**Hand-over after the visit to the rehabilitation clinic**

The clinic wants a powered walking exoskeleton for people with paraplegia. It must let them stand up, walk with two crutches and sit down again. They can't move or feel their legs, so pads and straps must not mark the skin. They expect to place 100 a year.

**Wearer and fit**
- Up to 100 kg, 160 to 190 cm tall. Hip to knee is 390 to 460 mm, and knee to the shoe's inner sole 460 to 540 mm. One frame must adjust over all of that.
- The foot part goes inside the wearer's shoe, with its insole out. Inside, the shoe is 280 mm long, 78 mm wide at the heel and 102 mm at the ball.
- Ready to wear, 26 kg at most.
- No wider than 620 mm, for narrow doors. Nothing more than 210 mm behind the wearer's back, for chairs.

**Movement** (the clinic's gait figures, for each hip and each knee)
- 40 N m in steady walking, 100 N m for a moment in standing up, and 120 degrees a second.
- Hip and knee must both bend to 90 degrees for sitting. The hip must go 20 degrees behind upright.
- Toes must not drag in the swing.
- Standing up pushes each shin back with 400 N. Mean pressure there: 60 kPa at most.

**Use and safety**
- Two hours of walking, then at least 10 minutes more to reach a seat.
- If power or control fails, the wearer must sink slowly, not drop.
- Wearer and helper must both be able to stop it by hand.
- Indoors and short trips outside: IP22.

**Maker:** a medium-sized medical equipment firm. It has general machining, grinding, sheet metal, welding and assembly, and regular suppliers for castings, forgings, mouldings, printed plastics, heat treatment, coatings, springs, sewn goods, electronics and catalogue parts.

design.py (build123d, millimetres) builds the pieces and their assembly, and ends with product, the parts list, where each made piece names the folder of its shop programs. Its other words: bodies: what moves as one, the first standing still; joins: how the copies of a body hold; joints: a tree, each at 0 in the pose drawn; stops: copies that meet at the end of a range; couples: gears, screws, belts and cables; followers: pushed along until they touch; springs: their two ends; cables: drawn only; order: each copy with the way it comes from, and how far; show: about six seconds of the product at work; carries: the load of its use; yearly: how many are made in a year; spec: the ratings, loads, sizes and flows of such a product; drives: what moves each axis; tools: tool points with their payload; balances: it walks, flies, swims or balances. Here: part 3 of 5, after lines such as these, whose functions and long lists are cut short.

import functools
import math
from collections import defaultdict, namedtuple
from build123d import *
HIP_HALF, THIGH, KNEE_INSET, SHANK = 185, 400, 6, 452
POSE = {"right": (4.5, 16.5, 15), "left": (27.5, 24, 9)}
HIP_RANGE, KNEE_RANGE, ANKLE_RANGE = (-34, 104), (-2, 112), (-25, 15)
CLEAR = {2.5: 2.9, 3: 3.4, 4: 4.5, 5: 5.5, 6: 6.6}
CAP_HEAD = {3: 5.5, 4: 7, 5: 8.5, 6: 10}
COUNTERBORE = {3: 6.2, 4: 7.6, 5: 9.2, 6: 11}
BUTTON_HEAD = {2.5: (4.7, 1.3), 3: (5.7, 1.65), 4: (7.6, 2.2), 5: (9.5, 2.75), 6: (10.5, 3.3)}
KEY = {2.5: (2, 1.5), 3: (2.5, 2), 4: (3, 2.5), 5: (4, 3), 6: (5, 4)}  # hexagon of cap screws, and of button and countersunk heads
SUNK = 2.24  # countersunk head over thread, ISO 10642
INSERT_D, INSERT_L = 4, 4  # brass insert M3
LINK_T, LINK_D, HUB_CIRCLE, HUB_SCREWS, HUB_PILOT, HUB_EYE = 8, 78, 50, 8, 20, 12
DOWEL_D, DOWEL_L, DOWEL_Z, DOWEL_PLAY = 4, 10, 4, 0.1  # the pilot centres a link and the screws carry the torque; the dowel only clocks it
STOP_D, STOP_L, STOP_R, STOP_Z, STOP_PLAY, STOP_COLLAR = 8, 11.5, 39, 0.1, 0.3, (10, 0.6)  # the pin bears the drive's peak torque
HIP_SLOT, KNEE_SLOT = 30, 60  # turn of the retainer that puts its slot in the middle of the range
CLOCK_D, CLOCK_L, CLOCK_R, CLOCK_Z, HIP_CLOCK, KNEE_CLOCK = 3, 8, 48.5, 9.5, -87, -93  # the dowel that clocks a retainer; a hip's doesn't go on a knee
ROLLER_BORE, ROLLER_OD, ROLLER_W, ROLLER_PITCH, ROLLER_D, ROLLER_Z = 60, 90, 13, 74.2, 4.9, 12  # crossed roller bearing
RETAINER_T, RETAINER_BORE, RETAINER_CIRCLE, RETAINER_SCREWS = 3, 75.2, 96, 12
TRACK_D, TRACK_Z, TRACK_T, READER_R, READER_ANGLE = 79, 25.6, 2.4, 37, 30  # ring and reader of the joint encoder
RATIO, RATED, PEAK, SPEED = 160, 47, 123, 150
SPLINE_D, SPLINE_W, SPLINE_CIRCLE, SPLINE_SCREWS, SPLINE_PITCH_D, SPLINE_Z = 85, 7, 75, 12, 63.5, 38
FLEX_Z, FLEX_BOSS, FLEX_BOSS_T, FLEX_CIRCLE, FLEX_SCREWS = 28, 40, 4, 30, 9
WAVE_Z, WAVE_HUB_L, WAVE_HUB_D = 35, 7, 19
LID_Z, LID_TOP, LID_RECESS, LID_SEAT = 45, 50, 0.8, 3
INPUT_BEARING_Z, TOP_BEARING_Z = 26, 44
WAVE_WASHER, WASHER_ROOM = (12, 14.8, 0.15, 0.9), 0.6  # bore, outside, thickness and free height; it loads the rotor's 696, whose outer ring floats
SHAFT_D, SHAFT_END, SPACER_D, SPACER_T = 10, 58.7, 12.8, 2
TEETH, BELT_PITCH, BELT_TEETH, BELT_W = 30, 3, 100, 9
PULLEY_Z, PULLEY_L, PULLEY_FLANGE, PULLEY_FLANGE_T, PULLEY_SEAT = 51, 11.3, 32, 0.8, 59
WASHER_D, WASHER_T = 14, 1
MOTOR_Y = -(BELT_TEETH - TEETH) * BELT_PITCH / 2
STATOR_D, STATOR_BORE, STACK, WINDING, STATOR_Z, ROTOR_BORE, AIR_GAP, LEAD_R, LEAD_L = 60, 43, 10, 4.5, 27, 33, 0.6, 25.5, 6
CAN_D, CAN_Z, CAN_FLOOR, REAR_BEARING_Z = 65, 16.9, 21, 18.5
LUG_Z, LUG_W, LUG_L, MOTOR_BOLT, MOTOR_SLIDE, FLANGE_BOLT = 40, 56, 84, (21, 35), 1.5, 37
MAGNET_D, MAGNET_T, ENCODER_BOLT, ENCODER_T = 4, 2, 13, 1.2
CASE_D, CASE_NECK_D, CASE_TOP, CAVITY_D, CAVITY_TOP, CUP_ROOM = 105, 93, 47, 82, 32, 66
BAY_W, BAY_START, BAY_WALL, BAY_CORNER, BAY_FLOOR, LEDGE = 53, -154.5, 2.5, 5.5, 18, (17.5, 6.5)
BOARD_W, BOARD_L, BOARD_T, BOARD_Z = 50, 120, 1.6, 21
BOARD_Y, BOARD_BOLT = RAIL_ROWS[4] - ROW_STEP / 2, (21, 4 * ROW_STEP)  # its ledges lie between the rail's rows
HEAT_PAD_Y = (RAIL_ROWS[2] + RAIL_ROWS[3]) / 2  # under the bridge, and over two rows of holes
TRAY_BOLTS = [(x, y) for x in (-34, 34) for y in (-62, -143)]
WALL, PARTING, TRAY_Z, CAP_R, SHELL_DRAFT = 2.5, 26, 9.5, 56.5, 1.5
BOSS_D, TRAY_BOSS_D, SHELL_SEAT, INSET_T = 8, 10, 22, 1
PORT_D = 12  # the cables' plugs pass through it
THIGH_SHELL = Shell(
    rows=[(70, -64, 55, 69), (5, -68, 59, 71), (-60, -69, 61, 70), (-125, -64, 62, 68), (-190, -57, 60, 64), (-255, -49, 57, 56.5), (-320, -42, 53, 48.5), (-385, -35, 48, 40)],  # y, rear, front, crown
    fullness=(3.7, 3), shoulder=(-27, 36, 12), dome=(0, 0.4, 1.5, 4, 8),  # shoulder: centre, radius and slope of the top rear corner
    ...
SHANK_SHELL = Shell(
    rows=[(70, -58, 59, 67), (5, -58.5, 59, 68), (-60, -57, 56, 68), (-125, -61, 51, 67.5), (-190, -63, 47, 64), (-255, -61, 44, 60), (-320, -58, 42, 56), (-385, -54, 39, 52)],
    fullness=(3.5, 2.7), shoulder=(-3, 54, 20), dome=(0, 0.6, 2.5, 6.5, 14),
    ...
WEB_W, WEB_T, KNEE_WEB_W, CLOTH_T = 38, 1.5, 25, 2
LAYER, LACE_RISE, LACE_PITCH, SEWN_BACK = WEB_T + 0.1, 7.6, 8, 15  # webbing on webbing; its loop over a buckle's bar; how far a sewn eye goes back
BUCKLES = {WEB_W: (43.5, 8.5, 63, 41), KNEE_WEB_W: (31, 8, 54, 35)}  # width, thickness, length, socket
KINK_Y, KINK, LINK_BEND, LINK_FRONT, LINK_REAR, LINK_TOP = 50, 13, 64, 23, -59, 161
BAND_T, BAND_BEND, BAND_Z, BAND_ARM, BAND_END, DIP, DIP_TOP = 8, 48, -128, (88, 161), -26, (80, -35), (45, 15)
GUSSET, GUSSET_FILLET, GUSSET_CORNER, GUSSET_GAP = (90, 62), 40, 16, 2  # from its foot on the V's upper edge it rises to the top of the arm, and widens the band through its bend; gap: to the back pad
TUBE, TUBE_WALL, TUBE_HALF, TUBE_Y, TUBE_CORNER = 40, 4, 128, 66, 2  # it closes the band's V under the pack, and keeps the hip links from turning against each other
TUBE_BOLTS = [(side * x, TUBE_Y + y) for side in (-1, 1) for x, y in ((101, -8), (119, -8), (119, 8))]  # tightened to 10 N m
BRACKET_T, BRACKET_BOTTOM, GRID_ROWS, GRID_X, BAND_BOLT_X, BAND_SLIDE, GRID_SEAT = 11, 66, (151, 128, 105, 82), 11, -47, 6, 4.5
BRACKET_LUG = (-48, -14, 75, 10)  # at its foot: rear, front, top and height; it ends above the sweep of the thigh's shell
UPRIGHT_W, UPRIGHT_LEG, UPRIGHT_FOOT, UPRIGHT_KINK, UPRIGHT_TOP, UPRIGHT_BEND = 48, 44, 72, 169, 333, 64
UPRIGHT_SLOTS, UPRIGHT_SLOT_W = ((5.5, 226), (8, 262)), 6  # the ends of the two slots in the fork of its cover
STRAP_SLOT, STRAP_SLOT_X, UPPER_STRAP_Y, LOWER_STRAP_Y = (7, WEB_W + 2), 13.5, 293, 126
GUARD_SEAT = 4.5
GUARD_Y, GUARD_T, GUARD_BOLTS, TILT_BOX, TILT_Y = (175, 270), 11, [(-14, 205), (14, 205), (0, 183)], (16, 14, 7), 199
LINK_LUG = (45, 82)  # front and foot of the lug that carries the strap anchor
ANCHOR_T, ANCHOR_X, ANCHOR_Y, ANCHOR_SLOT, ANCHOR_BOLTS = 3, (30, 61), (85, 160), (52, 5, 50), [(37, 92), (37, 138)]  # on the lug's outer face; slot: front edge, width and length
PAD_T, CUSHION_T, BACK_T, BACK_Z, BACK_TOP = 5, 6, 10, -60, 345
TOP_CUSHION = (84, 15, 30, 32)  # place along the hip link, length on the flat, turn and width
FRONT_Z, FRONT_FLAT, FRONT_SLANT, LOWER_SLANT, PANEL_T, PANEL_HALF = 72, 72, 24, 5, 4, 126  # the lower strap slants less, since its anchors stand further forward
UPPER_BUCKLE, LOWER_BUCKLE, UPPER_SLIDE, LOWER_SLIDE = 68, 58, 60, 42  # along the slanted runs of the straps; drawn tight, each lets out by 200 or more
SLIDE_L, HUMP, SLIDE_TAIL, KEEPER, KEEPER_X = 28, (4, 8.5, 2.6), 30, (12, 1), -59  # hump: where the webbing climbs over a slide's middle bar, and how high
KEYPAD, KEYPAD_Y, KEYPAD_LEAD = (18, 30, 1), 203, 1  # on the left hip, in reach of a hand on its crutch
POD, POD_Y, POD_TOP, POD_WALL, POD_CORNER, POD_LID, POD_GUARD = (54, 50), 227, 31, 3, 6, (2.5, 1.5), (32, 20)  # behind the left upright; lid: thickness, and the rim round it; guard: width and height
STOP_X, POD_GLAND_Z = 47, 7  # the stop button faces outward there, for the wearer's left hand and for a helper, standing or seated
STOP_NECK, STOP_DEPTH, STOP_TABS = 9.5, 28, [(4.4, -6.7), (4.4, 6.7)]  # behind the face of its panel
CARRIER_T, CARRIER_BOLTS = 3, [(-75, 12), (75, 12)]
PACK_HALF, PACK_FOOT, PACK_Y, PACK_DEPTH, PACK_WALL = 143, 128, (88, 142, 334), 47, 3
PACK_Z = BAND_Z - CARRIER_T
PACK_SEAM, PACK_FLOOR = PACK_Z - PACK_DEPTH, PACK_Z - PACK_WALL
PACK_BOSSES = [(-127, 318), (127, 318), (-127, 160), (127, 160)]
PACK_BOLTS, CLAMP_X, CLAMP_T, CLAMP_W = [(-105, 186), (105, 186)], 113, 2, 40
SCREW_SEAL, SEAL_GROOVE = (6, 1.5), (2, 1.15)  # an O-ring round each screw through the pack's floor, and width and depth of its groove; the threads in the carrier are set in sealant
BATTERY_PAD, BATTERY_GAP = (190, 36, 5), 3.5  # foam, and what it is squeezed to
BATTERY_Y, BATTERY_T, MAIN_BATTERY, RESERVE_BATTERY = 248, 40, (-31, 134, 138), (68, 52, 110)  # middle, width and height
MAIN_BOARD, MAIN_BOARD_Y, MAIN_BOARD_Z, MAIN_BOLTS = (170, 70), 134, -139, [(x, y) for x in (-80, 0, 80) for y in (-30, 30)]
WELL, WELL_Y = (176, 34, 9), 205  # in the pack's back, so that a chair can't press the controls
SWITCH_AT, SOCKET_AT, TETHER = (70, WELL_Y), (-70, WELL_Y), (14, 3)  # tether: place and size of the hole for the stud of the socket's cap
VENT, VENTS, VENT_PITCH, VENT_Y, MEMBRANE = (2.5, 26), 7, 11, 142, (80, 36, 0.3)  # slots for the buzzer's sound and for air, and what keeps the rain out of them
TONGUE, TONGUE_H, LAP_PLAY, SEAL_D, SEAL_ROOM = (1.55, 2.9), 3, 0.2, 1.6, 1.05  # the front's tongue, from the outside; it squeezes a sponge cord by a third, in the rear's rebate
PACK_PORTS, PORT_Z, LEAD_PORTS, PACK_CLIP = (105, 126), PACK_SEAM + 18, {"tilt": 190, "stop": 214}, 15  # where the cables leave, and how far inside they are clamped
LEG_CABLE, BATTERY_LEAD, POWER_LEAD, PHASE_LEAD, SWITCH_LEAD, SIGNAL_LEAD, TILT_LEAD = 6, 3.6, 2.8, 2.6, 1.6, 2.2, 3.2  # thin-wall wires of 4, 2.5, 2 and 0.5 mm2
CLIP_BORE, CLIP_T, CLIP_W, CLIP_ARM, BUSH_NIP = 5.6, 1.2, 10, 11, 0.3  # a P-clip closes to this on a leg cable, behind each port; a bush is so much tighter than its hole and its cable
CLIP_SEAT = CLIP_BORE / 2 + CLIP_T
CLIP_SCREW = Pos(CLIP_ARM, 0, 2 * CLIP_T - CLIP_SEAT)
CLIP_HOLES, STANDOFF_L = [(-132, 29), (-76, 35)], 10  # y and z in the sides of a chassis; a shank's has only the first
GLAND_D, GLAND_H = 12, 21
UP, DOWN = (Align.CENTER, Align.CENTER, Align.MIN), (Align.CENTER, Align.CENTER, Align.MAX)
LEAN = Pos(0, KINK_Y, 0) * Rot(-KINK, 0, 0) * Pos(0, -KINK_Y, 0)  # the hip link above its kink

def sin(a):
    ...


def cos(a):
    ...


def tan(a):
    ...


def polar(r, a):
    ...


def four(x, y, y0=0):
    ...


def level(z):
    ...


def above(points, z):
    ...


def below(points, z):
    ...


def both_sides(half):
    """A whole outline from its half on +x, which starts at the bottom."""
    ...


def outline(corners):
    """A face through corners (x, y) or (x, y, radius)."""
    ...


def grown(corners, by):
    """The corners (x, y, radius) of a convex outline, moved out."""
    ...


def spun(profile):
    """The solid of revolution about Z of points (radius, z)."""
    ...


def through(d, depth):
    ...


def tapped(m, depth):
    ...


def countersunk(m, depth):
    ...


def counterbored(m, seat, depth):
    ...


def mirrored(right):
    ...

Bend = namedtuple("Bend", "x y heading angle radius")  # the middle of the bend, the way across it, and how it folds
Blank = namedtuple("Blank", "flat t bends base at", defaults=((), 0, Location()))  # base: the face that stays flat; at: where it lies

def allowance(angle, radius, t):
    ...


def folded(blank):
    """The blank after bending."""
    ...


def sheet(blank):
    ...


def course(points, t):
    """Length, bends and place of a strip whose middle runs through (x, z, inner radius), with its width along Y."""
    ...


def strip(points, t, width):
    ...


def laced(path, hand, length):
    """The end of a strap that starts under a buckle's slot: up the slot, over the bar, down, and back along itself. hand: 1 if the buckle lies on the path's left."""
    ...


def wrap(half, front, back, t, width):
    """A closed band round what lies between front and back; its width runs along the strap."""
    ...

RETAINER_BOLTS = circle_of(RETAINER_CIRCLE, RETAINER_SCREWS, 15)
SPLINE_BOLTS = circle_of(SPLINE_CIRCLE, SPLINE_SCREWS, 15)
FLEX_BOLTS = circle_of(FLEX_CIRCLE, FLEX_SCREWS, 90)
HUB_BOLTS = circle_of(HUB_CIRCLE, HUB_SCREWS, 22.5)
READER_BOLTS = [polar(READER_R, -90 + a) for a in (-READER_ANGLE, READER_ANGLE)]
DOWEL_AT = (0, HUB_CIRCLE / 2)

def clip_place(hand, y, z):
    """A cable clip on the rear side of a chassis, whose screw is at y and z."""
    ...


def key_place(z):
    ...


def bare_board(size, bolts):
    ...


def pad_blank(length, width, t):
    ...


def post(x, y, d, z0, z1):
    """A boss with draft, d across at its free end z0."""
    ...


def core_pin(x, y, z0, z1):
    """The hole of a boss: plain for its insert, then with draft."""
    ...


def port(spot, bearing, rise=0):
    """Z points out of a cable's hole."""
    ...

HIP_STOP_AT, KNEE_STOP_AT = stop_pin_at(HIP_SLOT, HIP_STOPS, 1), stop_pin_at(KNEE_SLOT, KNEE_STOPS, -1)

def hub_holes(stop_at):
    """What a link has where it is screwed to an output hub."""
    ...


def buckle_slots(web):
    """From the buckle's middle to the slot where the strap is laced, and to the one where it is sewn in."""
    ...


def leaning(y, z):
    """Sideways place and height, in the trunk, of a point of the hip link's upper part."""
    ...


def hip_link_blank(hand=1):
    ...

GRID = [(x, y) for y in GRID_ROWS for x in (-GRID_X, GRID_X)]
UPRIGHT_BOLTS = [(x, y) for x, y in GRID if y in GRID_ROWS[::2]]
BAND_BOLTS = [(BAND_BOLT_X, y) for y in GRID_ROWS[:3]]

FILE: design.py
@functools.cache
def make_right_hip_link():
    plate = folded(hip_link_blank())
    with BuildPart() as link:
        add(plate)
        hub_holes(HIP_STOP_AT)
        with Locations([LEAN * p for p in above(UPRIGHT_BOLTS + BAND_BOLTS, LINK_T)]):
            through(6, LINK_T)
        with Locations([LEAN * p for p in above(ANCHOR_BOLTS, LINK_T)]):
            through(4, LINK_T)
    return link.part


def make_left_hip_link():
    return mirrored(make_right_hip_link())


@functools.cache
def make_right_hip_bracket():
    """It clamps band and upright on the hip link. The band's slots set its depth by 10, and the upright's holes its height by one row."""
    rear, front, top, high = BRACKET_LUG
    with BuildPart() as bracket:
        with BuildSketch():
            add(outline([(LINK_FRONT, BRACKET_BOTTOM, 2), (LINK_FRONT, LINK_TOP, 2), (LINK_REAR + 4, LINK_TOP, 6), (LINK_REAR, 120, 20), (LINK_REAR, BRACKET_BOTTOM, 8)]))
            with Locations([(BAND_BOLT_X + BAND_SLIDE, y) for y in GRID_ROWS]):
                SlotCenterToCenter(2 * BAND_SLIDE, CLEAR[6], mode=Mode.SUBTRACT)
        extrude(amount=BRACKET_T)
        with BuildSketch(level(BRACKET_T)):
            add(outline([(x, y, 2) for x, y in ((rear, BRACKET_BOTTOM), (front, BRACKET_BOTTOM), (front, top), (rear, top))]))
        extrude(amount=high)
        with BuildSketch(level(GRID_SEAT)):
            with Locations([(BAND_BOLT_X + BAND_SLIDE, y) for y in GRID_ROWS]):
                SlotCenterToCenter(2 * BAND_SLIDE, COUNTERBORE[6])
        extrude(amount=BRACKET_T, mode=Mode.SUBTRACT)
        with Locations(above(GRID, BRACKET_T)):
            counterbored(6, BRACKET_T - GRID_SEAT, BRACKET_T)
    return bracket.part


def make_left_hip_bracket():
    return mirrored(make_right_hip_bracket())


def on_band(radius, t, x, y):
    """A point (forward, up the hip link) of the band's arm, in the flat."""
    side, height = leaning(y, LINK_T)
    across, along = side * cos(KINK) + height * sin(KINK), height * cos(KINK) - side * sin(KINK)
    across += allowance(90, radius, t) - 2 * BAND_BEND + x - BAND_Z - BAND_T
    return across * cos(KINK) - along * sin(KINK), across * sin(KINK) + along * cos(KINK)


def arm_top(x):
    """Height of the arm's upper edge, where it runs on behind the wearer."""
    side, height = leaning(BAND_ARM[1], LINK_T)
    return height - (side - x) * tan(KINK)


def band_shape(radius, t, end):
    """Flat and bends of the band, or of what lies inside it: a V that dips behind the wearer, and two arms that lean in, each with a gusset."""
    start, a = BAND_Z + BAND_T + BAND_BEND, allowance(90, radius, t)
    low, high = BAND_ARM
    half = [(*DIP, 16), (*on_band(radius, t, start - 0.24 * a, low), 40), (*on_band(radius, t, end, low), 3), (*on_band(radius, t, end, high), 3),
            (GUSSET[0], arm_top(GUSSET[0]), GUSSET_CORNER), (*GUSSET, GUSSET_FILLET), (*DIP_TOP, 40)]
    x, y = on_band(radius, t, start - a / 2, low)
    return outline(both_sides(half)), [Bend(-x, y, -KINK, 90, radius), Bend(x, y, KINK, 90, radius)]


def band_blank():
    shape, bends = band_shape(BAND_BEND, BAND_T, BAND_END)
    with BuildSketch() as flat:
        add(shape)
        for side in (-1, 1):
            with Locations([(side * x, y) for x, y in (on_band(BAND_BEND, BAND_T, *p) for p in BAND_BOLTS)]):
                SlotCenterToCenter(2 * BAND_SLIDE, CLEAR[6], rotation=side * KINK, mode=Mode.SUBTRACT)
    return Blank(flat.sketch, BAND_T, bends, 1, Pos(Z=BAND_Z))


def make_pelvic_band():
    """Its blank lies along the plate's grain, so that both bends cross it."""
    plate = folded(band_blank())
    with BuildPart() as band:
        add(plate)
        with Locations(below(CARRIER_BOLTS, BAND_Z)):
            through(5, BAND_T)
        with Locations(below(TUBE_BOLTS, BAND_Z)):
            through(6, BAND_T)
    return band.part


def make_cross_tube():
    """Its screws go in through the rear wall, and clamp the front wall and the carrier on the band."""
    with BuildPart() as part:
        with BuildSketch(Plane.YZ):
            with Locations((TUBE_Y, PACK_Z - TUBE / 2)):
                RectangleRounded(TUBE, TUBE, TUBE_CORNER)
                Rectangle(TUBE - 2 * TUBE_WALL, TUBE - 2 * TUBE_WALL, mode=Mode.SUBTRACT)
        extrude(amount=TUBE_HALF, both=True)
        with Locations(above(TUBE_BOLTS, PACK_Z)):
            through(CLEAR[6], TUBE_WALL)
        with Locations(below(TUBE_BOLTS, PACK_Z - TUBE)):
            through(COUNTERBORE[6], TUBE_WALL)
    return part.part


def band_pad_blank():
    shape, bends = band_shape(BAND_BEND - PAD_T, PAD_T, LINK_REAR - 3)
    return Blank(shape, PAD_T, bends, 1, Pos(Z=BAND_Z + BAND_T))


def make_band_pad():
    return sheet(band_pad_blank())


def low_cushion_blank():
    return Blank(outline([(33, -31, 7), (76, -31, 12), (101, -4, 7), (74, 24, 7), (52, 8, 20), (33, 6, 7)]), CUSHION_T)


def make_low_cushion():
    return sheet(low_cushion_blank())


def high_cushion_blank():
    return Blank(outline([(105, 2, 7), (136, 36, 7), (112, 64, 7), (80, 30, 7)]), CUSHION_T)


def make_high_cushion():
    return sheet(high_cushion_blank())


def top_cushion_blank():
    """It starts on the flat of the band's pad, and goes part of the way round its bend."""
    (_, lead, turn, width), radius = TOP_CUSHION, BAND_BEND - PAD_T - CUSHION_T
    reach, z = (radius + CUSHION_T / 2) * tan(turn / 2), CUSHION_T / 2
    length, bends, at = course([(-lead, z), (reach, z, radius), (reach + (reach + 2) * cos(turn), z + (reach + 2) * sin(turn))], CUSHION_T)
    return Blank(outline([(x, y, 7) for x, y in ((0, -width / 2), (length, -width / 2), (length, width / 2), (0, width / 2))]), CUSHION_T, bends, 0, at)


def make_top_cushion():
    return sheet(top_cushion_blank())


def band_tie_blank():
    return Blank(Face.make_rect(22, DIP_TOP[1] - DIP[1] - 6), WEB_T)


def make_band_tie():
    return sheet(band_tie_blank())


UPRIGHT_Z = (LEAN * Pos(0, UPRIGHT_KINK, LINK_T + BAND_T)).position.Z  # its outer face, above its kink
UPRIGHT_Y = (LEAN * Pos(0, UPRIGHT_KINK, LINK_T + BAND_T)).position.Y


def upright_blank():
    """Its leg lies in front of the band's end; above its kink it stands upright, with a slot for each strap."""
    a, tangent = allowance(KINK, UPRIGHT_BEND, BAND_T), UPRIGHT_BEND * tan(KINK / 2)
    shift = UPRIGHT_KINK - UPRIGHT_Y + a - 2 * tangent  # from a height above the kink to the flat
    with BuildSketch() as flat:
        add(outline(both_sides([(UPRIGHT_LEG / 2, UPRIGHT_FOOT, 4), (UPRIGHT_LEG / 2, 250, 20), (UPRIGHT_W / 2, 266, 20), (UPRIGHT_W / 2, UPRIGHT_TOP + shift, 7)])))
        with Locations([(side * STRAP_SLOT_X, UPPER_STRAP_Y + shift) for side in (-1, 1)]):
            RectangleRounded(*STRAP_SLOT, 1.5, mode=Mode.SUBTRACT)
        with Locations([(side * STRAP_SLOT_X, UPPER_STRAP_Y + shift + 21) for side in (-1, 1)]):  # the webbing is fed in here
            SlotOverall(24, UPRIGHT_SLOT_W, rotation=90, mode=Mode.SUBTRACT)
        for side in (-1, 1):
            (x0, y0), (x1, y1) = UPRIGHT_SLOTS
            SlotCenterPoint((side * (x0 + x1) / 2, (y0 + y1) / 2 + shift), (side * x1, y1 + shift), UPRIGHT_SLOT_W, mode=Mode.SUBTRACT)
        with Locations(GRID):
            Circle(CLEAR[6] / 2, mode=Mode.SUBTRACT)
    return Blank(flat.sketch, BAND_T, [Bend(0, UPRIGHT_KINK - tangent + a / 2, 90, KINK, UPRIGHT_BEND)], at=LEAN * Pos(Z=LINK_T))


def make_upright():
    plate = folded(upright_blank())
    with BuildPart() as upright:
        add(plate)
        with Locations(above(GUARD_BOLTS, UPRIGHT_Z)):
            through(4, BAND_T)
    return upright.part


def make_upright_cover():
    low, high = GUARD_Y
    with BuildPart() as guard:
        with BuildSketch(Plane.YZ):
            add(outline([(low, 0), (high, 0), (high, 5, 2), (high - 40, GUARD_T, 60), (low, GUARD_T, 2)]))
        extrude(amount=UPRIGHT_W / 2, both=True)
        with BuildSketch():
            add(outline(both_sides([(10, 220, 9), (15, high + 1)])))
        extrude(amount=GUARD_T, mode=Mode.SUBTRACT)
        with Locations(above(GUARD_BOLTS, GUARD_T)):
            counterbored(4, GUARD_SEAT, GUARD_T)
    return guard.part


POD_X, POD_FLOOR = UPRIGHT_W / 2 + 0.3 + POD[0] / 2, POD_LID[0] - BAND_T
POD_BOLTS = [(POD_X + x, y) for x, y in four(POD[0] / 2 - POD_CORNER, POD[1] / 2 - POD_CORNER, POD_Y)]
POD_PORT = port((POD_X + POD[0] / 2, POD_Y, POD_GLAND_Z), 0)


def pod_plan(inset):
    with BuildSketch() as plan:
        with Locations((POD_X, POD_Y)):
            RectangleRounded(POD[0] - 2 * inset, POD[1] - 2 * inset, POD_CORNER - inset)
    return plan.sketch


def make_stop_housing():
    """The left upright's cover, with the tilt sensor under it, the keypad on it and the stop button behind it; two wings keep an elbow off the button."""
    cover_body, wide, high = make_upright_cover(), *POD_GUARD
    with BuildPart() as housing:
        add(cover_body)
        extrude(pod_plan(0).moved(Pos(Z=-BAND_T)), POD_TOP + BAND_T)
        with Locations((UPRIGHT_W / 2 + 2, POD_Y, 0)):  # the web between the two
            Box(10, POD[1] - 2 * POD_CORNER, GUARD_T, align=UP)
        with BuildSketch(Plane.XZ.offset(-POD_Y - POD[1] / 2), Plane.XZ.offset(POD[1] / 2 - POD_WALL - POD_Y)):
            add(outline([(STOP_X - wide / 2, POD_TOP), (STOP_X + wide / 2, POD_TOP), (STOP_X + wide / 4, POD_TOP + high, 6), (STOP_X - wide / 4, POD_TOP + high, 6)]))
        extrude(amount=POD_WALL)
        extrude(pod_plan(POD_LID[1]).moved(Pos(Z=-BAND_T)), POD_LID[0], mode=Mode.SUBTRACT)
        with BuildSketch(level(POD_FLOOR)):
            add(pod_plan(POD_WALL))
            with Locations(POD_BOLTS):
                Circle(BOSS_D / 2 + 0.5, mode=Mode.SUBTRACT)
        extrude(amount=POD_TOP - POD_WALL - POD_FLOOR, mode=Mode.SUBTRACT)
        with Locations(below(POD_BOLTS, POD_FLOOR)):
            through(INSERT_D, INSERT_L + 3)
        with Locations((STOP_X, POD_Y, POD_TOP)):
            through(16.3, POD_WALL)
        with Locations(POD_PORT):
            through(GLAND_D + 0.3, POD_WALL)
        with Locations((0, TILT_Y, 0)):
            Box(TILT_BOX[0] + 1, TILT_BOX[1] + 1, TILT_BOX[2] + 1, align=UP, mode=Mode.SUBTRACT)
        with Locations((0, TILT_Y - 5, 0)):  # way for its lead
            Box(UPRIGHT_W / 2, 4, 5, align=(Align.MIN, Align.CENTER, Align.MIN), mode=Mode.SUBTRACT)
        with Locations((0, TILT_Y, 0)):  # and for the keypad's
            Box(4, 24, 3, align=(Align.CENTER, Align.MIN, Align.MIN), mode=Mode.SUBTRACT)
    return housing.part


def make_stop_lid():
    with BuildPart() as lid:
        extrude(pod_plan(POD_LID[1] + 0.25).moved(Pos(Z=-BAND_T)), POD_LID[0])
        with Locations(below(POD_BOLTS, -BAND_T)):
            countersunk(3, POD_LID[0])
    return lid.part


def strap_anchor_blank():
    """For the lower strap. It points forward from the outside of the hip link, so the wearer meets no edge of it."""
    (rear, front), (low, high), (edge, width, length) = ANCHOR_X, ANCHOR_Y, ANCHOR_SLOT
    with BuildSketch() as flat:
        add(outline([(rear, low, 3), (front, low, 8), (front, high, 8), (rear, high, 3)]))
        with Locations((edge - width / 2, LOWER_STRAP_Y)):
            RectangleRounded(width, length, 2, mode=Mode.SUBTRACT)
        with Locations(ANCHOR_BOLTS):
            Circle(CLEAR[4] / 2, mode=Mode.SUBTRACT)
    return Blank(flat.sketch, ANCHOR_T)


def make_strap_anchor():
    return sheet(strap_anchor_blank())


def flank_pad_blank():
    # on the inside of the hip link, over the iliac crest
    (low, high), front = BAND_ARM, LINK_LUG[0] + 3
    return Blank(outline([(LINK_REAR, low, 6), (front, low, 8), (front, high, 8), (LINK_REAR, high, 6)]), PAD_T)


def make_flank_pad():
    return sheet(flank_pad_blank())


# ---- trunk straps and pads

UPRIGHT_SIDE = HIP_HALF + UPRIGHT_Z


def front_line(run, out=0.0, slant=FRONT_SLANT):
    """A point (x, z) on the wearer's left, so far along the slanted run of a front strap and so far in front of its middle."""
    return FRONT_FLAT + run * cos(slant) + out * sin(slant), FRONT_Z - run * sin(slant) + out * cos(slant)


def front_corner(out, t, slant=FRONT_SLANT):
    """Where a layer in front of the straps, or behind them, turns back."""
    return FRONT_FLAT + out * tan(slant / 2), FRONT_Z + out, 30 + out - t / 2


def strap_eye(x, across, slot, edge):
    """Webbing that comes along x runs through a slot, round its bar and back to itself, where it is sewn."""
    half = math.copysign(WEB_T / 2, edge - slot)
    return [(x, slot - half, WEB_T), (x - across - WEB_T, slot - half, WEB_T), (x - across - WEB_T, edge + half, WEB_T), (x - WEB_T, edge + half)]


def strap_hook(upper):
    """The end of a front strap on the wearer's left: round the bar of the upright, or of the anchor."""
    if upper:
        x = UPRIGHT_SIDE + WEB_T / 2
        return [(x, FRONT_Z - (x - FRONT_FLAT) * tan(FRONT_SLANT), 4), *strap_eye(x, BAND_T, STRAP_SLOT_X + STRAP_SLOT[0] / 2, UPRIGHT_W / 2)]
    # the anchor leans with its link
    lean, slot = WEB_W / 2 * tan(KINK), ANCHOR_SLOT[0] - WEB_T / 2
    inner, outer = (leaning(LOWER_STRAP_Y, z)[0] + way * (lean + WEB_T / 2) for z, way in ((LINK_T, -1), (LINK_T + ANCHOR_T, 1)))
    on_strap = lambda x, out: front_line((x - FRONT_FLAT) / cos(LOWER_SLANT), out, LOWER_SLANT)
    return [(*on_strap(outer, 0), WEB_T), (outer, slot, WEB_T), (inner, slot, WEB_T), (*on_strap(inner, -LAYER), WEB_T), on_strap(inner - SEWN_BACK, -LAYER)]


def on_right(points):
    return [(-p[0], *p[1:]) for p in points]


def keeper(web):
    """An elastic band round a strap and its free end."""
    width, t = KEEPER
    return wrap(web / 2 + t, LAYER + (WEB_T + t) / 2, -(WEB_T + t) / 2, t, width)


def front_strap(upper):
    """From the left side, through the slide and across the front to the buckle on the right; its free end comes back through keeper, sleeve and slide."""
    (buckle_run, slide, slant), (top, foot, rise) = (UPPER_BUCKLE, UPPER_SLIDE, FRONT_SLANT) if upper else (LOWER_BUCKLE, LOWER_SLIDE, LOWER_SLANT), HUMP
    corner = front_corner(0, WEB_T, slant)
    hump = [(*front_line(slide + run, out, slant), r) for run, out, r in ((-foot, 0, WEB_T + LAYER), (-top, rise, WEB_T), (top, rise, WEB_T), (foot, 0, WEB_T + LAYER))]
    path = [*on_right([front_line(buckle_run - buckle_slots(WEB_W)[0], 0, slant), corner]), corner, *hump, *strap_hook(upper)]
    return strip([*laced(path, 1, buckle_run + buckle_slots(WEB_W)[1] + 2 * FRONT_FLAT + slide + SLIDE_TAIL), *path[1:]], WEB_T, WEB_W)


def buckle_strap(upper):
    buckle_run, slant = (UPPER_BUCKLE, FRONT_SLANT) if upper else (LOWER_BUCKLE, LOWER_SLANT)
    path = on_right([front_line(buckle_run - buckle_slots(WEB_W)[1], 0, slant), *strap_hook(upper)])
    return strip([*laced(path, -1, SEWN_BACK), *path[1:]], WEB_T, WEB_W)


def upper_strap_blank():
    return front_strap(True)


def make_upper_strap():
    return sheet(upper_strap_blank())


def lower_strap_blank():
    return front_strap(False)


def make_lower_strap():
    return sheet(lower_strap_blank())


def upper_buckle_strap_blank():
    return buckle_strap(True)


def make_upper_buckle_strap():
    return sheet(upper_buckle_strap_blank())


def lower_buckle_strap_blank():
    return buckle_strap(False)


def make_lower_buckle_strap():
    return sheet(lower_buckle_strap_blank())


def on_slant(side, run, y, out=WEB_T / 2 + LAYER):
    slant = LOWER_SLANT if y == LOWER_STRAP_Y else FRONT_SLANT
    x, z = front_line(run, out, slant)
    return Pos(side * x, y, z) * Rot(0, side * slant, 0)


def front_layer(out, t, half, corners):
    """A sheet that follows the front straps; corners: the half of its outline, from its middle."""
    corner, end = front_corner(out, t), front_line((half - FRONT_FLAT) / cos(FRONT_SLANT), out)
    length, bends, at = course([*on_right([end, corner]), corner, end], t)
    return Blank(outline([(length / 2 + share * length / 2, *rest) for share, *rest in both_sides(corners)]), t, bends, 0, at)


def front_panel_blank():
    return front_layer(-(WEB_T + PANEL_T) / 2, PANEL_T, PANEL_HALF, [(0.8, LOWER_STRAP_Y - 22, 20), (1, LOWER_STRAP_Y + 30, 30), (1, 252, 12), (0.66, 264, 14), (0.62, UPPER_STRAP_Y + 2, 4)])


def make_front_panel():
    return sheet(front_panel_blank())


def pocket_blank():
    return front_layer((CLOTH_T - WEB_T) / 2, CLOTH_T, 112, [(0.76, 160, 12), (1, 190, 12), (1, 218, 12), (0.76, 244, 12)])


def make_pocket():
    return sheet(pocket_blank())


def strap_sleeve_blank():
    start, end = KEEPER_X + KEEPER[0] / 2 + 1, FRONT_FLAT - 8
    return Blank(outline([(start, -24), (end, -24), (end, 24), (start, 24)]), CLOTH_T)


def make_strap_sleeve():
    return sheet(strap_sleeve_blank())


def strap_keeper_blank():
    return keeper(WEB_W)


def make_strap_keeper():
    return sheet(strap_keeper_blank())


def buckle_sleeve_blank():
    w, h = BUCKLES[WEB_W][:2]
    return wrap(w / 2 + 8, h + WEB_T / 2, -WEB_T / 2, WEB_T, 32)


def make_buckle_sleeve():
    return sheet(buckle_sleeve_blank())


def guard_patch_blank():
    return Blank(outline([(x, y, 14) for x, y in both_sides([(25, -31), (25, 31)])]), CLOTH_T)


def make_guard_patch():
    return sheet(guard_patch_blank())


def make_slide_buckle():
    """Drawn from the strap's back. Both layers pass under its end bars and over the middle one."""
    top, foot, rise = HUMP
    under = LAYER + WEB_T
    with BuildPart() as part:
        with BuildSketch():
            RectangleRounded(SLIDE_L, WEB_W + 10, 4)
        extrude(amount=under + 3)
        fillet(part.faces().sort_by(Axis.Z)[-1].outer_wire().edges(), 1.5)
        Box(SLIDE_L, WEB_W + 1, under, align=UP, mode=Mode.SUBTRACT)
        Box(2 * foot + 3, WEB_W + 1, under + 3, align=UP, mode=Mode.SUBTRACT)
        Box(2 * top - 2, WEB_W + 1, rise, align=UP)
    return part.part


def make_keypad():
    """Three keys: stand, sit and stop."""
    w, h, t = KEYPAD
    with BuildPart() as pad:
        with BuildSketch():
            RectangleRounded(w, h, 2)
        extrude(amount=t)
        with BuildSketch(level(t)):
            with GridLocations(0, 9.5, 1, 3):
                SlotOverall(w - 4, 7)
        extrude(amount=0.4)
    return pad.part


def back_pad_blank():
    """It lies on the carrier inside the band's V and between its gussets, and swings forward to the wearer's back. Its flat's X runs up."""
    low, rear, front = DIP_TOP[1] + 2, BAND_Z + BACK_T / 2, BACK_Z + BACK_T / 2
    length, bends, at = course([(low, rear), (185, rear, 30), (262, front, 30), (BACK_TOP, front)], BACK_T)
    waist, wide = GUSSET[0] - GUSSET_GAP, 126
    notch = [(GUSSET[1], waist, GUSSET_FILLET), (arm_top(waist), waist, GUSSET_CORNER), (arm_top(wide), wide, 8)]
    edge = [(0, DIP_TOP[0] - 3, 30), *((y + GUSSET_GAP - low, x, r) for y, x, r in notch), (length - 36, 132, 14), (length, 92, 20)]
    return Blank(outline([(x, -y, r) for x, y, r in edge] + edge[::-1]), BACK_T, bends, 0, Rot(0, 0, 90) * at)


def make_back_pad():
    return sheet(back_pad_blank())


def back_strap_blank():
    x = UPRIGHT_SIDE + WEB_T / 2
    half = [(140, BACK_Z - WEB_T / 2, 14), (x, -UPRIGHT_W / 2 - 8, 8), *strap_eye(x, BAND_T, -STRAP_SLOT_X - STRAP_SLOT[0] / 2, -UPRIGHT_W / 2)]
    return strip([*on_right(half[::-1]), *half], WEB_T, WEB_W)


def make_back_strap():
    return sheet(back_strap_blank())


# ================================================================ waist pack

def carrier_blank():
    with BuildSketch() as flat:
        add(outline(both_sides([(66, -16, 12), (126, 46, 12), (126, BATTERY_Y + 26, 12)])))
        with Locations(CARRIER_BOLTS):
            Circle(CLEAR[5] / 2, mode=Mode.SUBTRACT)
        with Locations(TUBE_BOLTS):
            Circle(CLEAR[6] / 2, mode=Mode.SUBTRACT)
    return Blank(flat.sketch, CARRIER_T, at=Pos(Z=PACK_Z))


CLAMP_BOLTS = [(side * (CLAMP_X + 8), BATTERY_Y) for side in (-1, 1)]


def make_pack_carrier():
    plate = folded(carrier_blank())
    with BuildPart() as carrier:
        add(plate)
        with Locations(below(PACK_BOLTS + CLAMP_BOLTS, PACK_Z)):
            through(3, CARRIER_T)
    return carrier.part


def pack_plan(inset):
    low, knee, top = PACK_Y
    return outline(grown(both_sides([(PACK_FOOT, low, 14), (PACK_HALF, knee, 14), (PACK_HALF, top, 14)]), -inset))


def pack_body(way, wall):
    """One half of the pack from the seam, forward (1) or back (-1); with a wall, the room in it."""
    with BuildPart() as half:
        with BuildSketch(level(PACK_SEAM - way * bool(wall))):
            add(pack_plan(wall))
        with BuildSketch(level(PACK_SEAM + way * (PACK_DEPTH - wall))):
            add(pack_plan(wall + PACK_DEPTH * tan(SHELL_DRAFT)))
        loft(ruled=True)
        fillet(half.faces().sort_by(Axis.Z)[-1 if way > 0 else 0].edges(), 7 - wall)
    return half.part


def pack_port_places():
    """On the slanted lower sides of the front half, for the cables to the legs."""
    low, knee, _ = PACK_Y
    fall = math.degrees(math.atan2(PACK_HALF - PACK_FOOT, knee - low))
    return {(side, y): port((side * (PACK_FOOT + (y - low) * tan(fall) - 0.5), y, PORT_Z), 90 - side * (90 + fall)) for side in (-1, 1) for y in PACK_PORTS}


def lead_port(name):
    """On the left side of the front half, for the leads from the upright."""
    return port((PACK_HALF - (PORT_Z - PACK_SEAM) * tan(SHELL_DRAFT), LEAD_PORTS[name], PORT_Z), 0) * Rot(0, -SHELL_DRAFT, 0)


def pack_clip_places():
    """A clip stands on a boss behind each port, with its screw above the cable."""
    return {(side, y): place * Pos(Z=-PACK_CLIP) * Plane((0, 0, 0), (0, side, 0), (1, 0, 0)).location for (side, y), place in pack_port_places().items()}


CLIP_BOSSES = [tuple((place * CLIP_SCREW).position)[:2] for place in pack_clip_places().values()]


def lap(inset, depth, draft):
    """What lies inside a line so far from the outside, from the seam back."""
    return Solid.make_loft([pack_plan(inset + z * tan(draft)).outer_wire().moved(Pos(Z=PACK_SEAM - z)) for z in (0, depth)], ruled=True)


def tongue():
    return lap(TONGUE[0], TONGUE_H, SHELL_DRAFT) - lap(TONGUE[1], TONGUE_H, -SHELL_DRAFT)


def make_pack_seal():
    """Drawn free, on the floor of the rebate."""
    path = pack_plan(sum(TONGUE) / 2).outer_wire().moved(Pos(Z=PACK_SEAM - TONGUE_H - SEAL_ROOM + SEAL_D / 2))
    with BuildPart() as cord:
        with BuildSketch(Plane(path @ 0, z_dir=path % 0)):
            Circle(SEAL_D / 2)
        sweep(path=path)
    return cord.part

def pack_front_bodies():
    outside, inside = pack_body(1, 0), pack_body(1, PACK_WALL)
    mounts = [(x, MAIN_BOARD_Y + y) for x, y in MAIN_BOLTS]
    with BuildPart() as room:
        add(inside)
        add([post(x, y, BOSS_D + 1, PACK_SEAM, PACK_Z) - core_pin(x, y, PACK_SEAM, PACK_Z + 1) for x, y in PACK_BOSSES] + [post(x, y, BOSS_D, MAIN_BOARD_Z, PACK_Z) for x, y in mounts], mode=Mode.SUBTRACT)
        add([post(x, y, TRAY_BOSS_D, PORT_Z + CLIP_SEAT, PACK_Z) - core_pin(x, y, PORT_Z + CLIP_SEAT, PACK_Z + 1) for x, y in CLIP_BOSSES], mode=Mode.SUBTRACT)
        for x, w, h in (MAIN_BATTERY, RESERVE_BATTERY):  # cradles
            with BuildSketch(level(PACK_Z)):
                with Locations((x, BATTERY_Y)):
                    RectangleRounded(w + 4.6, h + 4.6, 3)
                    Rectangle(w + 0.6, h + 0.6, mode=Mode.SUBTRACT)
            extrude(amount=-PACK_WALL - 3, mode=Mode.SUBTRACT)
        with Locations(above(mounts, MAIN_BOARD_Z - 0.5)):
            Cylinder(INSERT_D / 2, 7.5, align=UP)
    with BuildPart() as openings:
        with Locations(above(PACK_BOLTS + CLAMP_BOLTS, PACK_FLOOR - 0.3)):
            Cylinder(CLEAR[3] / 2, PACK_WALL + 1, align=UP)
        with BuildSketch(level(PACK_Z - SEAL_GROOVE[1])):
            with Locations(PACK_BOLTS + CLAMP_BOLTS):
                Circle(SCREW_SEAL[0] / 2 + SEAL_GROOVE[0])
                Circle(SCREW_SEAL[0] / 2, mode=Mode.SUBTRACT)
        extrude(amount=SEAL_GROOVE[1] + 0.5)
    return outside, room.part, openings.part


def make_screw_seal():
    bore, cord = SCREW_SEAL
    with BuildPart() as ring:
        Torus((bore + cord) / 2, cord / 2)
    return ring.part


def make_pack_front():
    outside, room, openings = pack_front_bodies()
    with BuildPart() as half:
        add(outside)
        add([room, openings], mode=Mode.SUBTRACT)
        add(tongue())
        with Locations([p * Pos(Z=2) for p in [*pack_port_places().values(), *map(lead_port, LEAD_PORTS)]]):
            through(PORT_D, 7)
    return half.part


PACK_BACK, PACK_SEAT = PACK_SEAM - PACK_DEPTH, PACK_SEAM - 4
PANEL_Z = PACK_BACK + WELL[2]


def well(wall):
    """The hollow in which the controls lie; with a wall, what it takes of the room inside."""
    with BuildPart() as hollow:
        with BuildSketch(level(PANEL_Z + wall)):
            with Locations((0, WELL_Y)):
                RectangleRounded(WELL[0] + 2 * wall, WELL[1] + 2 * wall, 8 + wall)
        extrude(amount=-WELL[2] - wall - 1, taper=-5)
        fillet(hollow.faces().sort_by(Axis.Z)[-1].edges(), 1.5 + wall)
    return hollow.part


def pack_rear_bodies():
    outside, inside = (pack_body(-1, wall) - well(wall) for wall in (0, PACK_WALL))
    with BuildPart() as room:
        add(inside)
        add(lap(TONGUE[0] - LAP_PLAY, TONGUE_H + SEAL_ROOM, SHELL_DRAFT))  # the rebate
        add([post(x, y, TRAY_BOSS_D + 1, PACK_SEAM, PACK_BACK) for x, y in PACK_BOSSES], mode=Mode.SUBTRACT)
    with BuildPart() as openings:
        for x, y in PACK_BOSSES:
            head = COUNTERBORE[3] / 2
            add(spun([(0, PACK_BACK - 1), (head + 0.5, PACK_BACK - 1), (head, PACK_SEAT), (CLEAR[3] / 2, PACK_SEAT), (CLEAR[3] / 2, PACK_SEAM + 0.3), (0, PACK_SEAM + 0.3)]).moved(Pos(x, y)))
        with BuildSketch(level(PANEL_Z - 1)):  # power switch, charging socket and the stud of its cap
            with Locations(SWITCH_AT):
                Rectangle(19.2, 12.9)
            with Locations(SOCKET_AT):
                Circle(4.1)
            with Locations((SOCKET_AT[0] + TETHER[0], WELL_Y)):
                Circle(TETHER[1] / 2)
        extrude(amount=PACK_WALL + 1.3)
        with BuildSketch(level(PACK_BACK - 1)):
            with Locations((0, VENT_Y)), GridLocations(VENT_PITCH, 0, VENTS, 1):
                SlotOverall(VENT[1], VENT[0], rotation=90)
        extrude(amount=PACK_WALL + 1.3)
    return outside, room.part, openings.part


def make_pack_rear():
    outside, room, openings = pack_rear_bodies()
    with BuildPart() as half:
        add(outside)
        add([room, openings], mode=Mode.SUBTRACT)
    return half.part


def battery_clamp_blank():
    foot, back, end = PACK_FLOOR - CLAMP_T / 2, PACK_FLOOR - BATTERY_T - BATTERY_GAP - CLAMP_T / 2, CLAMP_X + 16
    half = [(CLAMP_X - 4, back, CLAMP_T), (CLAMP_X - 4, foot, CLAMP_T), (end, foot)]
    length, bends, at = course([*on_right(half[::-1]), *half], CLAMP_T)
    with BuildSketch() as flat:
        with Locations((length / 2, 0)):
            RectangleRounded(length, CLAMP_W, 3)
        with Locations([(x, 0) for x in (end - CLAMP_BOLTS[1][0], length - end + CLAMP_BOLTS[1][0])]):
            Circle(CLEAR[3] / 2, mode=Mode.SUBTRACT)
    return Blank(flat.sketch, CLAMP_T, bends, 0, at)


def make_battery_clamp():
    return sheet(battery_clamp_blank())


def battery_pad_blank():
    return pad_blank(*BATTERY_PAD)


def make_battery_pad():
    return sheet(battery_pad_blank())


def make_main_board():
    return bare_board(MAIN_BOARD, MAIN_BOLTS)


def block(w, h, t, r):
    with BuildPart() as part:
        Box(w, h, t, align=UP)
        fillet(part.edges(), r)
    return part.part


def make_power_switch():
    with BuildPart() as switch:
        Box(21, 15, 2, align=UP)
        Box(19, 12.7, 11, align=DOWN)
        with BuildSketch(Plane.XZ):
            add(outline([(-8, 2), (8, 2), (8, 5), (0, 3), (-8, 3)]))
        extrude(amount=5, both=True)
        with Locations((-3.5, 0, -11), (3.5, 0, -11)):
            Box(0.8, 4.8, 6, align=DOWN)
    return switch.part


def make_charging_socket():
    with BuildPart() as jack:
        add(spun([(2.8, 2), (5, 2), (5, 0), (4, 0), (4, -8), (3.2, -8), (3.2, -13), (0, -13), (0, -7), (2.8, -7)]))
    return jack.part


def make_switch_boot():
    """A clear skin over the rocker, stuck down by its flange."""
    with BuildPart() as boot:
        with BuildSketch():
            RectangleRounded(29, 23, 3)
        extrude(amount=0.8)
        Box(23, 17, 6.4, align=UP)
        fillet(boot.faces().sort_by(Axis.Z)[-1].edges(), 1)
        Box(21.4, 15.4, 5.6, align=UP, mode=Mode.SUBTRACT)
    return boot.part


def make_socket_cap():
    """Its plug is tight in the socket, and the stud of its tether in the wall."""
    reach, stud = TETHER[0], TETHER[1] / 2 + 0.05
    with BuildPart() as cap_body:
        add(spun([(0, 3.5), (6, 3.5), (6, 2), (3, 2), (3, -1.5), (2.5, -2), (0, -2)]))
        with BuildSketch(level(2.5)):
            with Locations((reach / 2 - 3, 0)):
                SlotCenterToCenter(reach + 6, 5)
        extrude(amount=1)
        add(spun([(0, 3), (2.2, 3), (2.2, 0), (stud, 0), (stud, -PACK_WALL), (stud + 0.5, -PACK_WALL), (1, -PACK_WALL - 2), (0, -PACK_WALL - 2)]).moved(Pos(X=reach)))
    return cap_body.part


def make_vent_membrane():
    w, h, t = MEMBRANE
    with BuildPart() as membrane:
        with BuildSketch():
            RectangleRounded(w, h, 3)
        extrude(amount=t)
    return membrane.part


def make_stop_button():
    """Mushroom, collar and threaded body, from the face of its panel."""
    with BuildPart() as button:
        add(spun([(0, 27), (15, 27), (15, 13), (6.5, 13), (6.5, 5), (10, 5), (10, 0), (8, 0), (8, -STOP_NECK), (0, -STOP_NECK)]))
        fillet(button.faces().sort_by(Axis.Z)[-1].edges(), 7)
    return button.part


def make_stop_contacts():
    """They latch on the button's end."""
    with BuildPart() as contacts:
        with BuildSketch(level(-STOP_NECK)):
            RectangleRounded(20, 20, 2)
        extrude(amount=-6)
        with Locations((0, 0, -STOP_DEPTH)):
            Box(17.3, 17.8, STOP_DEPTH - STOP_NECK, align=UP)
        with Locations(above(STOP_TABS, -STOP_DEPTH)):
            Box(2.8, 0.5, 6, align=DOWN)
    return contacts.part


def make_gland():
    """Done up on its lead."""
    with BuildPart() as gland:
        add(spun([(0, -8), (GLAND_D / 2, -8), (GLAND_D / 2, 6), (7.2, 6), (7.2, 16), (5, GLAND_H), (0, GLAND_H)]))
        with BuildSketch(level(0), level(6)):
            RegularPolygon(7.5, 6, major_radius=False)
        extrude(amount=5)
        Hole(TILT_LEAD / 2)
    return gland.part


def make_cable_clip():
    """A P-clip as screwed down, about its cable, which runs along Y."""
    r = CLIP_BORE / 2 + CLIP_T
    with BuildPart() as clip:
        with BuildSketch(Plane.XZ):
            Circle(r)
            with Locations((0, -r)):
                Rectangle(CLIP_ARM + CLIP_W / 2, 2 * CLIP_T, align=(Align.MIN, Align.MIN))
            Circle(CLIP_BORE / 2, mode=Mode.SUBTRACT)
        extrude(amount=CLIP_W / 2, both=True)
        fillet(clip.edges().filter_by(Axis.Z).group_by(Axis.X)[-1], 4)
        with Locations(CLIP_SCREW):
            through(CLEAR[3], 2 * CLIP_T)
    return clip.part


def make_standoff():
    with BuildPart() as standoff:
        with BuildSketch():
            RegularPolygon(5.5 / 2, 6, major_radius=False)
        extrude(amount=STANDOFF_L)
        add(spun([(0, 0), (1.5, 0), *shank(3, 6)]))
        with Locations((0, 0, STANDOFF_L)):
            tapped(3, 6)
    return standoff.part


def make_cable_bush():
    """Rubber, slit along one side and drawn free: it goes round the cable once the shell is shut, is squeezed between cable and hole, and its lip catches behind the wall."""
    r, c = (PORT_D + BUSH_NIP) / 2, (LEG_CABLE - BUSH_NIP) / 2
    with BuildPart() as bush:
        add(spun([(c + 0.5, -5), (r - 0.7, -5), (r + 0.6, -3.1), (r, -3.1), (r, 0.3), (r + 1, 0.3), (r + 1, 3), (c + 1.5, 10), (c + 0.5, 10), (c, 8), (c, -2.5)]))
        Box(PORT_D, 0.2, 30, align=(Align.MIN, Align.CENTER, Align.CENTER), mode=Mode.SUBTRACT)
    return bush.part


# ================================================================ standard fasteners

def socket(across, top, depth):
    extrude(Face(Wire.make_polygon([(*polar(across / 2 / cos(30), 60 * k), top) for k in range(6)])), -depth, mode=Mode.SUBTRACT)


def shank(m, length):
    return [(m / 2, 0.12 * m - length), (0.38 * m, -length), (0, -length)]


def cap_screw(m, length):
    r = CAP_HEAD[m] / 2
    with BuildPart() as screw:
        add(spun([(0, m), (0.9 * r, m), (r, 0.9 * m), (r, 0), (m / 2, 0), *shank(m, length)]))
        socket(KEY[m][0], m, 0.55 * m)
    return screw.part


def button_screw(m, length):
    d, h = BUTTON_HEAD[m]
    with BuildPart() as screw:
        add(spun([(0, h), (0.24 * d, h), (0.44 * d, 0.5 * h), (d / 2, 0.15 * h), (d / 2, 0), (m / 2, 0), *shank(m, length)]))
        socket(KEY[m][1], h, 0.65 * h)
    return screw.part


def sunk_screw(m, length):
    with BuildPart() as screw:
        add(spun([(0, 0), (SUNK * m / 2, 0), (m / 2, (1 - SUNK) * m / 2), *shank(m, length)]))
        socket(KEY[m][1], 0, 0.44 * m)
    return screw.part


def set_screw(m, length, key):
    with BuildPart() as screw:
        add(spun([(0, 0), (m / 2, 0), (m / 2, 0.6 - length), (m / 2 - 0.6, -length), (0, -length)]))
        socket(key, 0, 3.6)
    return screw.part


def hex_screw(m, length, across, height):
    with BuildPart() as screw:
        with BuildSketch():
            RegularPolygon(across / 2, 6, major_radius=False)
        extrude(amount=height)
        add(spun([(0, 0), (m / 2, 0), *shank(m, length)]))
    return screw.part


def make_insert():
    with BuildPart() as insert:
        Cylinder(INSERT_D / 2, INSERT_L, align=DOWN)
        Hole(1.5)
    return insert.part


def nut(m, across, height):
    with BuildPart() as part:
        with BuildSketch():
            RegularPolygon(across / 2, 6, major_radius=False)
            Circle(m / 2, mode=Mode.SUBTRACT)
        extrude(amount=height)
    return part.part


# ================================================================ assembly

places, bodies, joins = defaultdict(list), defaultdict(list), []
joints, stops, couples, followers, springs, drives, tools, carries, loads = ([] for _ in range(9))
HERE, HALF_TURN = Location(), Rot(0, 0, 180)


def point(place, *p):
    return [round(v, 3) for v in (place * Pos(*p) if p else place).position]


def heading(place, way):
    return [round(v, 5) for v in (Location((0, 0, 0), place.orientation) * Pos(*way)).position]


class Bench:
    """A group that is built aside: its frame, its body and its steps."""

    def __init__(self, name, body, frame):
        self.name, self.body, self.frame, self.steps = name, body, frame, []

    def sub(self, name, place=HERE, body=None):
        return Bench(f"{self.name} {name}", body or self.body, self.frame * place)

    def place(self, piece, spots=HERE, body=None):
        names = []
        for spot in spots if isinstance(spots, list) else [spots]:
            places[piece].append(self.frame * spot)
            names.append(f"{piece}-{len(places[piece])}")
        bodies[body or self.body] += names
        return names

    def step(self, names, way, travel):
        self.steps.append({"put": names, "from": heading(self.frame, way), "travel": travel} if self.steps else {"put": names})

    def put(self, piece, spots=HERE, way=None, travel=70, body=None, **joined):
        """Copies come in along their own Z, unless a way is given; joined: join=copy."""
        names = self.place(piece, spots, body)
        self.step(names, way or heading(spots[0] if isinstance(spots, list) else spots, (0, 0, 1)), travel)
        joins.extend([name, other, how] for how, other in joined.items() for name in names)
        return names[0]

    def thread(self, piece, spot=HERE, how="threaded", **joined):
        """Webbing and belts are threaded in place, and sealant is poured."""
        # pads and cloth are laid on and sewn or glued in place
        names = self.place(piece, spot)
        self.steps.append({"put": names, "in_place": how})
        joins.extend([name, other, join] for join, others in joined.items() for other in (others if isinstance(others, list) else [others]) for name in names)
        return names[0]

    def bearing(self, size, spot, way, outer_body, inner_body):
        rings = self.place(f"{size} outer ring", spot, outer_body) + self.place(f"{size} inner ring", spot, inner_body)
        self.step(rings, way, 70)
        return rings

    def mount(self, other, way, travel=80):
        self.steps.append({"group": other.name, "steps": other.steps})
        self.steps.append({"put": ["@" + other.name], "from": heading(self.frame, way), "travel": travel} if any("put" in s for s in self.steps) else {"put": ["@" + other.name]})


OUT, IN = (0, 0, 1), (0, 0, -1)


def hinge(name, on, moves, place, way=1, **more):
    joints.append({"name": name, "type": "hinge", "on": on, "moves": moves, "at": point(place), "axis": heading(place, (0, 0, way)), **more})


def fit_pulley(bench, piece, shaft, body):
    bench.put("Spacer ring", Pos(Z=PULLEY_Z - SPACER_T), body=body)
    bench.put("Key", key_place(PULLEY_Z).location, body=body, travel=20, press=shaft)
    wheel = bench.put(piece, Pos(Z=PULLEY_Z), body=body)
    bench.put("Pulley washer", Pos(Z=PULLEY_SEAT), body=body)
    bench.put("Button screw M4x8", Pos(Z=PULLEY_SEAT + WASHER_T), body=body)
    return wheel


def motor(unit, turning):
    """The motor cartridge; gives it, its stator, its rotor and its pulley."""
    bench = unit.sub("motor", Pos(Y=MOTOR_Y))
    housing = bench.put("Motor housing")
    bench.put("Motor encoder", Pos(Z=CAN_Z), IN)
    bench.put("Button screw M2.5x4", below([(-ENCODER_BOLT, 0), (ENCODER_BOLT, 0)], CAN_Z - ENCODER_T))
    bench.put("Wave washer", Pos(Z=REAR_BEARING_Z - WASHER_ROOM / 2))
    stator = bench.put("Stator", Pos(Z=STATOR_Z), glue=housing)
    armature = bench.sub("rotor", body=turning)
    shaft = armature.put("Rotor shaft")
    armature.put("Encoder magnet", Pos(Z=REAR_BEARING_Z + 0.2), IN, glue=shaft)
    rotor = armature.put("Rotor", Pos(Z=STATOR_Z), glue=shaft)
    rear = armature.bearing("Small bearing", Pos(Z=REAR_BEARING_Z), IN, unit.body, turning)
    bench.mount(armature, OUT)
    end = bench.sub("flange")
    flange = end.put("Motor flange")
    front = end.bearing("Large bearing", Pos(Z=TOP_BEARING_Z), IN, unit.body, turning)
    bench.mount(end, OUT)
    bench.put("Countersunk screw M3x8", above([(0, -FLANGE_BOLT), (0, FLANGE_BOLT)], LID_TOP))
    joins.extend([[rear[1], shaft, "press"], [front[0], flange, "press"]])
    return bench, stator, rotor, fit_pulley(bench, "Motor pulley", shaft, turning)


def shells(unit, name, shell, inset, hand):
    side = lambda spots: [(hand * x, y) for x, y in spots]
    unit.put(f"{name} tray", way=IN)
    unit.put("Button screw M3x8", below(TRAY_BOLTS, TRAY_Z))
    top = unit.sub("cover")
    lid = top.put(f"{name} cover")
    top.put("Insert", below(side(shell.bosses), PARTING), press=lid)  # inserts are knurled and melted in
    x, y, z, fall, tilt = shell.floor
    floor = Pos(hand * x, y, z) * Rot(tilt, -hand * fall, 0)
    top.put(inset, floor * (HERE if hand > 0 else Pos(Z=INSET_T) * Rot(0, 180, 0)), heading(floor, OUT), 20, glue=lid)
    unit.mount(top, OUT)
    unit.put("Cap screw M3x8", below(side(shell.bosses), SHELL_SEAT))
    for spot in shell_ports(shell, hand):
        unit.put("Cable bush", spot, travel=20, snap=lid)


def shell_ports(shell, hand):
    return [port((hand * x, y, z), 90 + hand * (bearing - 90), rise) for (x, y, z), bearing, rise in shell.ports]


def fit_clips(bench, spots):
    bench.put("Cable clip", spots, travel=30)
    bench.put("Button screw M3x8", [spot * CLIP_SCREW for spot in spots], travel=30)


def link_clip(hand):
    """For the knee's cable, on a standoff in place of one screw of the thigh's board; it lies in line with its port."""
    turn = hand * (THIGH_SHELL.ports[-1][1] - 180) - 90
    return Pos(-hand * BOARD_BOLT[0], BOARD_Y - BOARD_BOLT[1], BOARD_Z + BOARD_T + STANDOFF_L + CLIP_SEAT) * Rot(0, 0, turn) * Pos(X=-CLIP_ARM)


def drive(side, joint, upper, link, hand, way):
    """A drive unit, which hangs on the link above; way: how it turns about Z in flexion."""
    name, hip = f"{side} {joint}", joint == "hip"
    limb, angle = f"{side} {'thigh' if hip else 'shank'}", POSE[side][not hip]
    back = Rot(0, 0, -way * angle)  # from the unit to the link above
    unit = Bench(limb, limb, link * back.inverse())
    case = unit.put("Short drive chassis" if hip else "Drive chassis")
    unit.put("Retainer dowel", Pos(*polar(CLOCK_R, HIP_CLOCK if hip else KNEE_CLOCK), CLOCK_Z), IN, press=case)
    unit.put("Joint encoder reader", Pos(Z=CAVITY_TOP), IN)
    unit.put("Button screw M2.5x5", below(READER_BOLTS, CAVITY_TOP - 1))
    unit.thread("Lead seal", how="poured", glue=case)
    output = unit.sub("output", back, upper)
    hub = output.put("Output hub")
    output.put("Joint encoder track", Pos(Z=TRACK_Z), glue=hub)
    output.put("Hub dowel", Pos(*DOWEL_AT, DOWEL_Z), IN, press=hub)
    output.bearing("Roller bearing", Pos(Z=ROLLER_Z), IN, limb, upper)
    unit.mount(output, IN)
    unit.put(f"{joint.capitalize()} retainer", Rot(0, 0, -way * (HIP_SLOT if hip else KNEE_SLOT)), IN)
    unit.put("Countersunk screw M3x10", below(RETAINER_BOLTS, ROLLER_Z - RETAINER_T))
    unit.put("Hub ring", back, IN, body=upper)
    flexspline = unit.put("Flexspline", back * Pos(Z=FLEX_Z), body=upper)
    unit.put("Cap screw M5x12", [back * p for p in above(FLEX_BOLTS, FLEX_Z + FLEX_BOSS_T)], body=upper)
    unit.put("Circular spline", Pos(Z=SPLINE_Z))
    unit.put("Shim ring", Pos(Z=INPUT_BEARING_Z - WASHER_ROOM), body=upper)
    inlet = unit.sub("input", body=f"{name} input")
    shaft = inlet.put("Input shaft")
    pilot = inlet.bearing("Small bearing", Pos(Z=INPUT_BEARING_Z), IN, upper, inlet.body)
    inlet.put("Key", key_place(WAVE_Z).location, travel=20, press=shaft)
    generator = inlet.put("Wave generator", Pos(Z=WAVE_Z))
    inlet.put("Spacer ring", Pos(Z=TOP_BEARING_Z - SPACER_T))
    unit.mount(inlet, OUT)
    unit.put("O-ring", Pos(Z=LID_Z + LID_RECESS / 2))
    top = unit.sub("lid")
    lid = top.put("Gear lid")
    rings = top.bearing("Large bearing", Pos(Z=TOP_BEARING_Z), IN, limb, inlet.body)
    unit.mount(top, OUT)
    unit.put("Cap screw M4x14", above(SPLINE_BOLTS, LID_TOP - LID_SEAT))
    joins.extend([[pilot[1], shaft, "press"], [rings[0], lid, "press"]])
    driven = fit_pulley(unit, "Pulley", shaft, inlet.body)
    cartridge, stator, rotor, driver = motor(unit, f"{name} rotor")
    unit.mount(cartridge, OUT)
    belt = unit.thread("Belt", Pos(Z=PULLEY_Z + (PULLEY_L - BELT_W) / 2))
    unit.put("Cap screw M4x20", above(four(*MOTOR_BOLT, MOTOR_Y), LID_TOP))
    unit.put("Bay film", Pos(Z=BAY_FLOOR), glue=case)
    unit.put("Heat pad", Pos(0, HEAT_PAD_Y, BAY_FLOOR), glue=case)
    unit.put("Joint board", Pos(0, BOARD_Y, BOARD_Z))
    bolts, rear_bolt = four(*BOARD_BOLT, BOARD_Y), (-hand * BOARD_BOLT[0], BOARD_Y - BOARD_BOLT[1])
    unit.put("Button screw M3x6", above([p for p in bolts if not hip or p != rear_bolt], BOARD_Z + BOARD_T))
    fit_clips(unit, [clip_place(hand, *hole) for hole in (CLIP_HOLES if hip else CLIP_HOLES[:1])])
    if hip:
        unit.put("Standoff", Pos(*rear_bolt, BOARD_Z + BOARD_T))
        fit_clips(unit, [link_clip(hand)])
    shells(unit, limb.capitalize(), THIGH_SHELL if hip else SHANK_SHELL, "Thigh inset" if hip else "Shank inset", hand)
    hinge(name, upper, limb, link, way, range=[a - angle for a in (HIP_RANGE if hip else KNEE_RANGE)])
    hinge(f"{name} input", limb, inlet.body, unit.frame, way)
    hinge(f"{name} rotor", limb, f"{name} rotor", cartridge.frame, way)
    couples.append({"follows": f"{name} input", "drive": name, "ratio": RATIO, "between": [generator, flexspline], "unit": True})
    couples.append({"follows": f"{name} rotor", "drive": f"{name} input", "between": [driver, driven], "belt": belt})
    drives.append({"joint": name, "by": [stator, rotor], "rated": RATED, "peak": PEAK, "speed": SPEED})
    return unit


def hang(bench, link, unit):
    """Screws a drive unit's hub to a link."""
    bench.mount(unit, heading(link, OUT), 60)
    bench.put("Countersunk screw M5x16", [link * p for p in below(HUB_BOLTS, 0)], travel=30)


def pin_stop(bench, link, at, hand):
    bench.put("Stop pin", Pos(hand * at[0], at[1], STOP_Z), press=link)
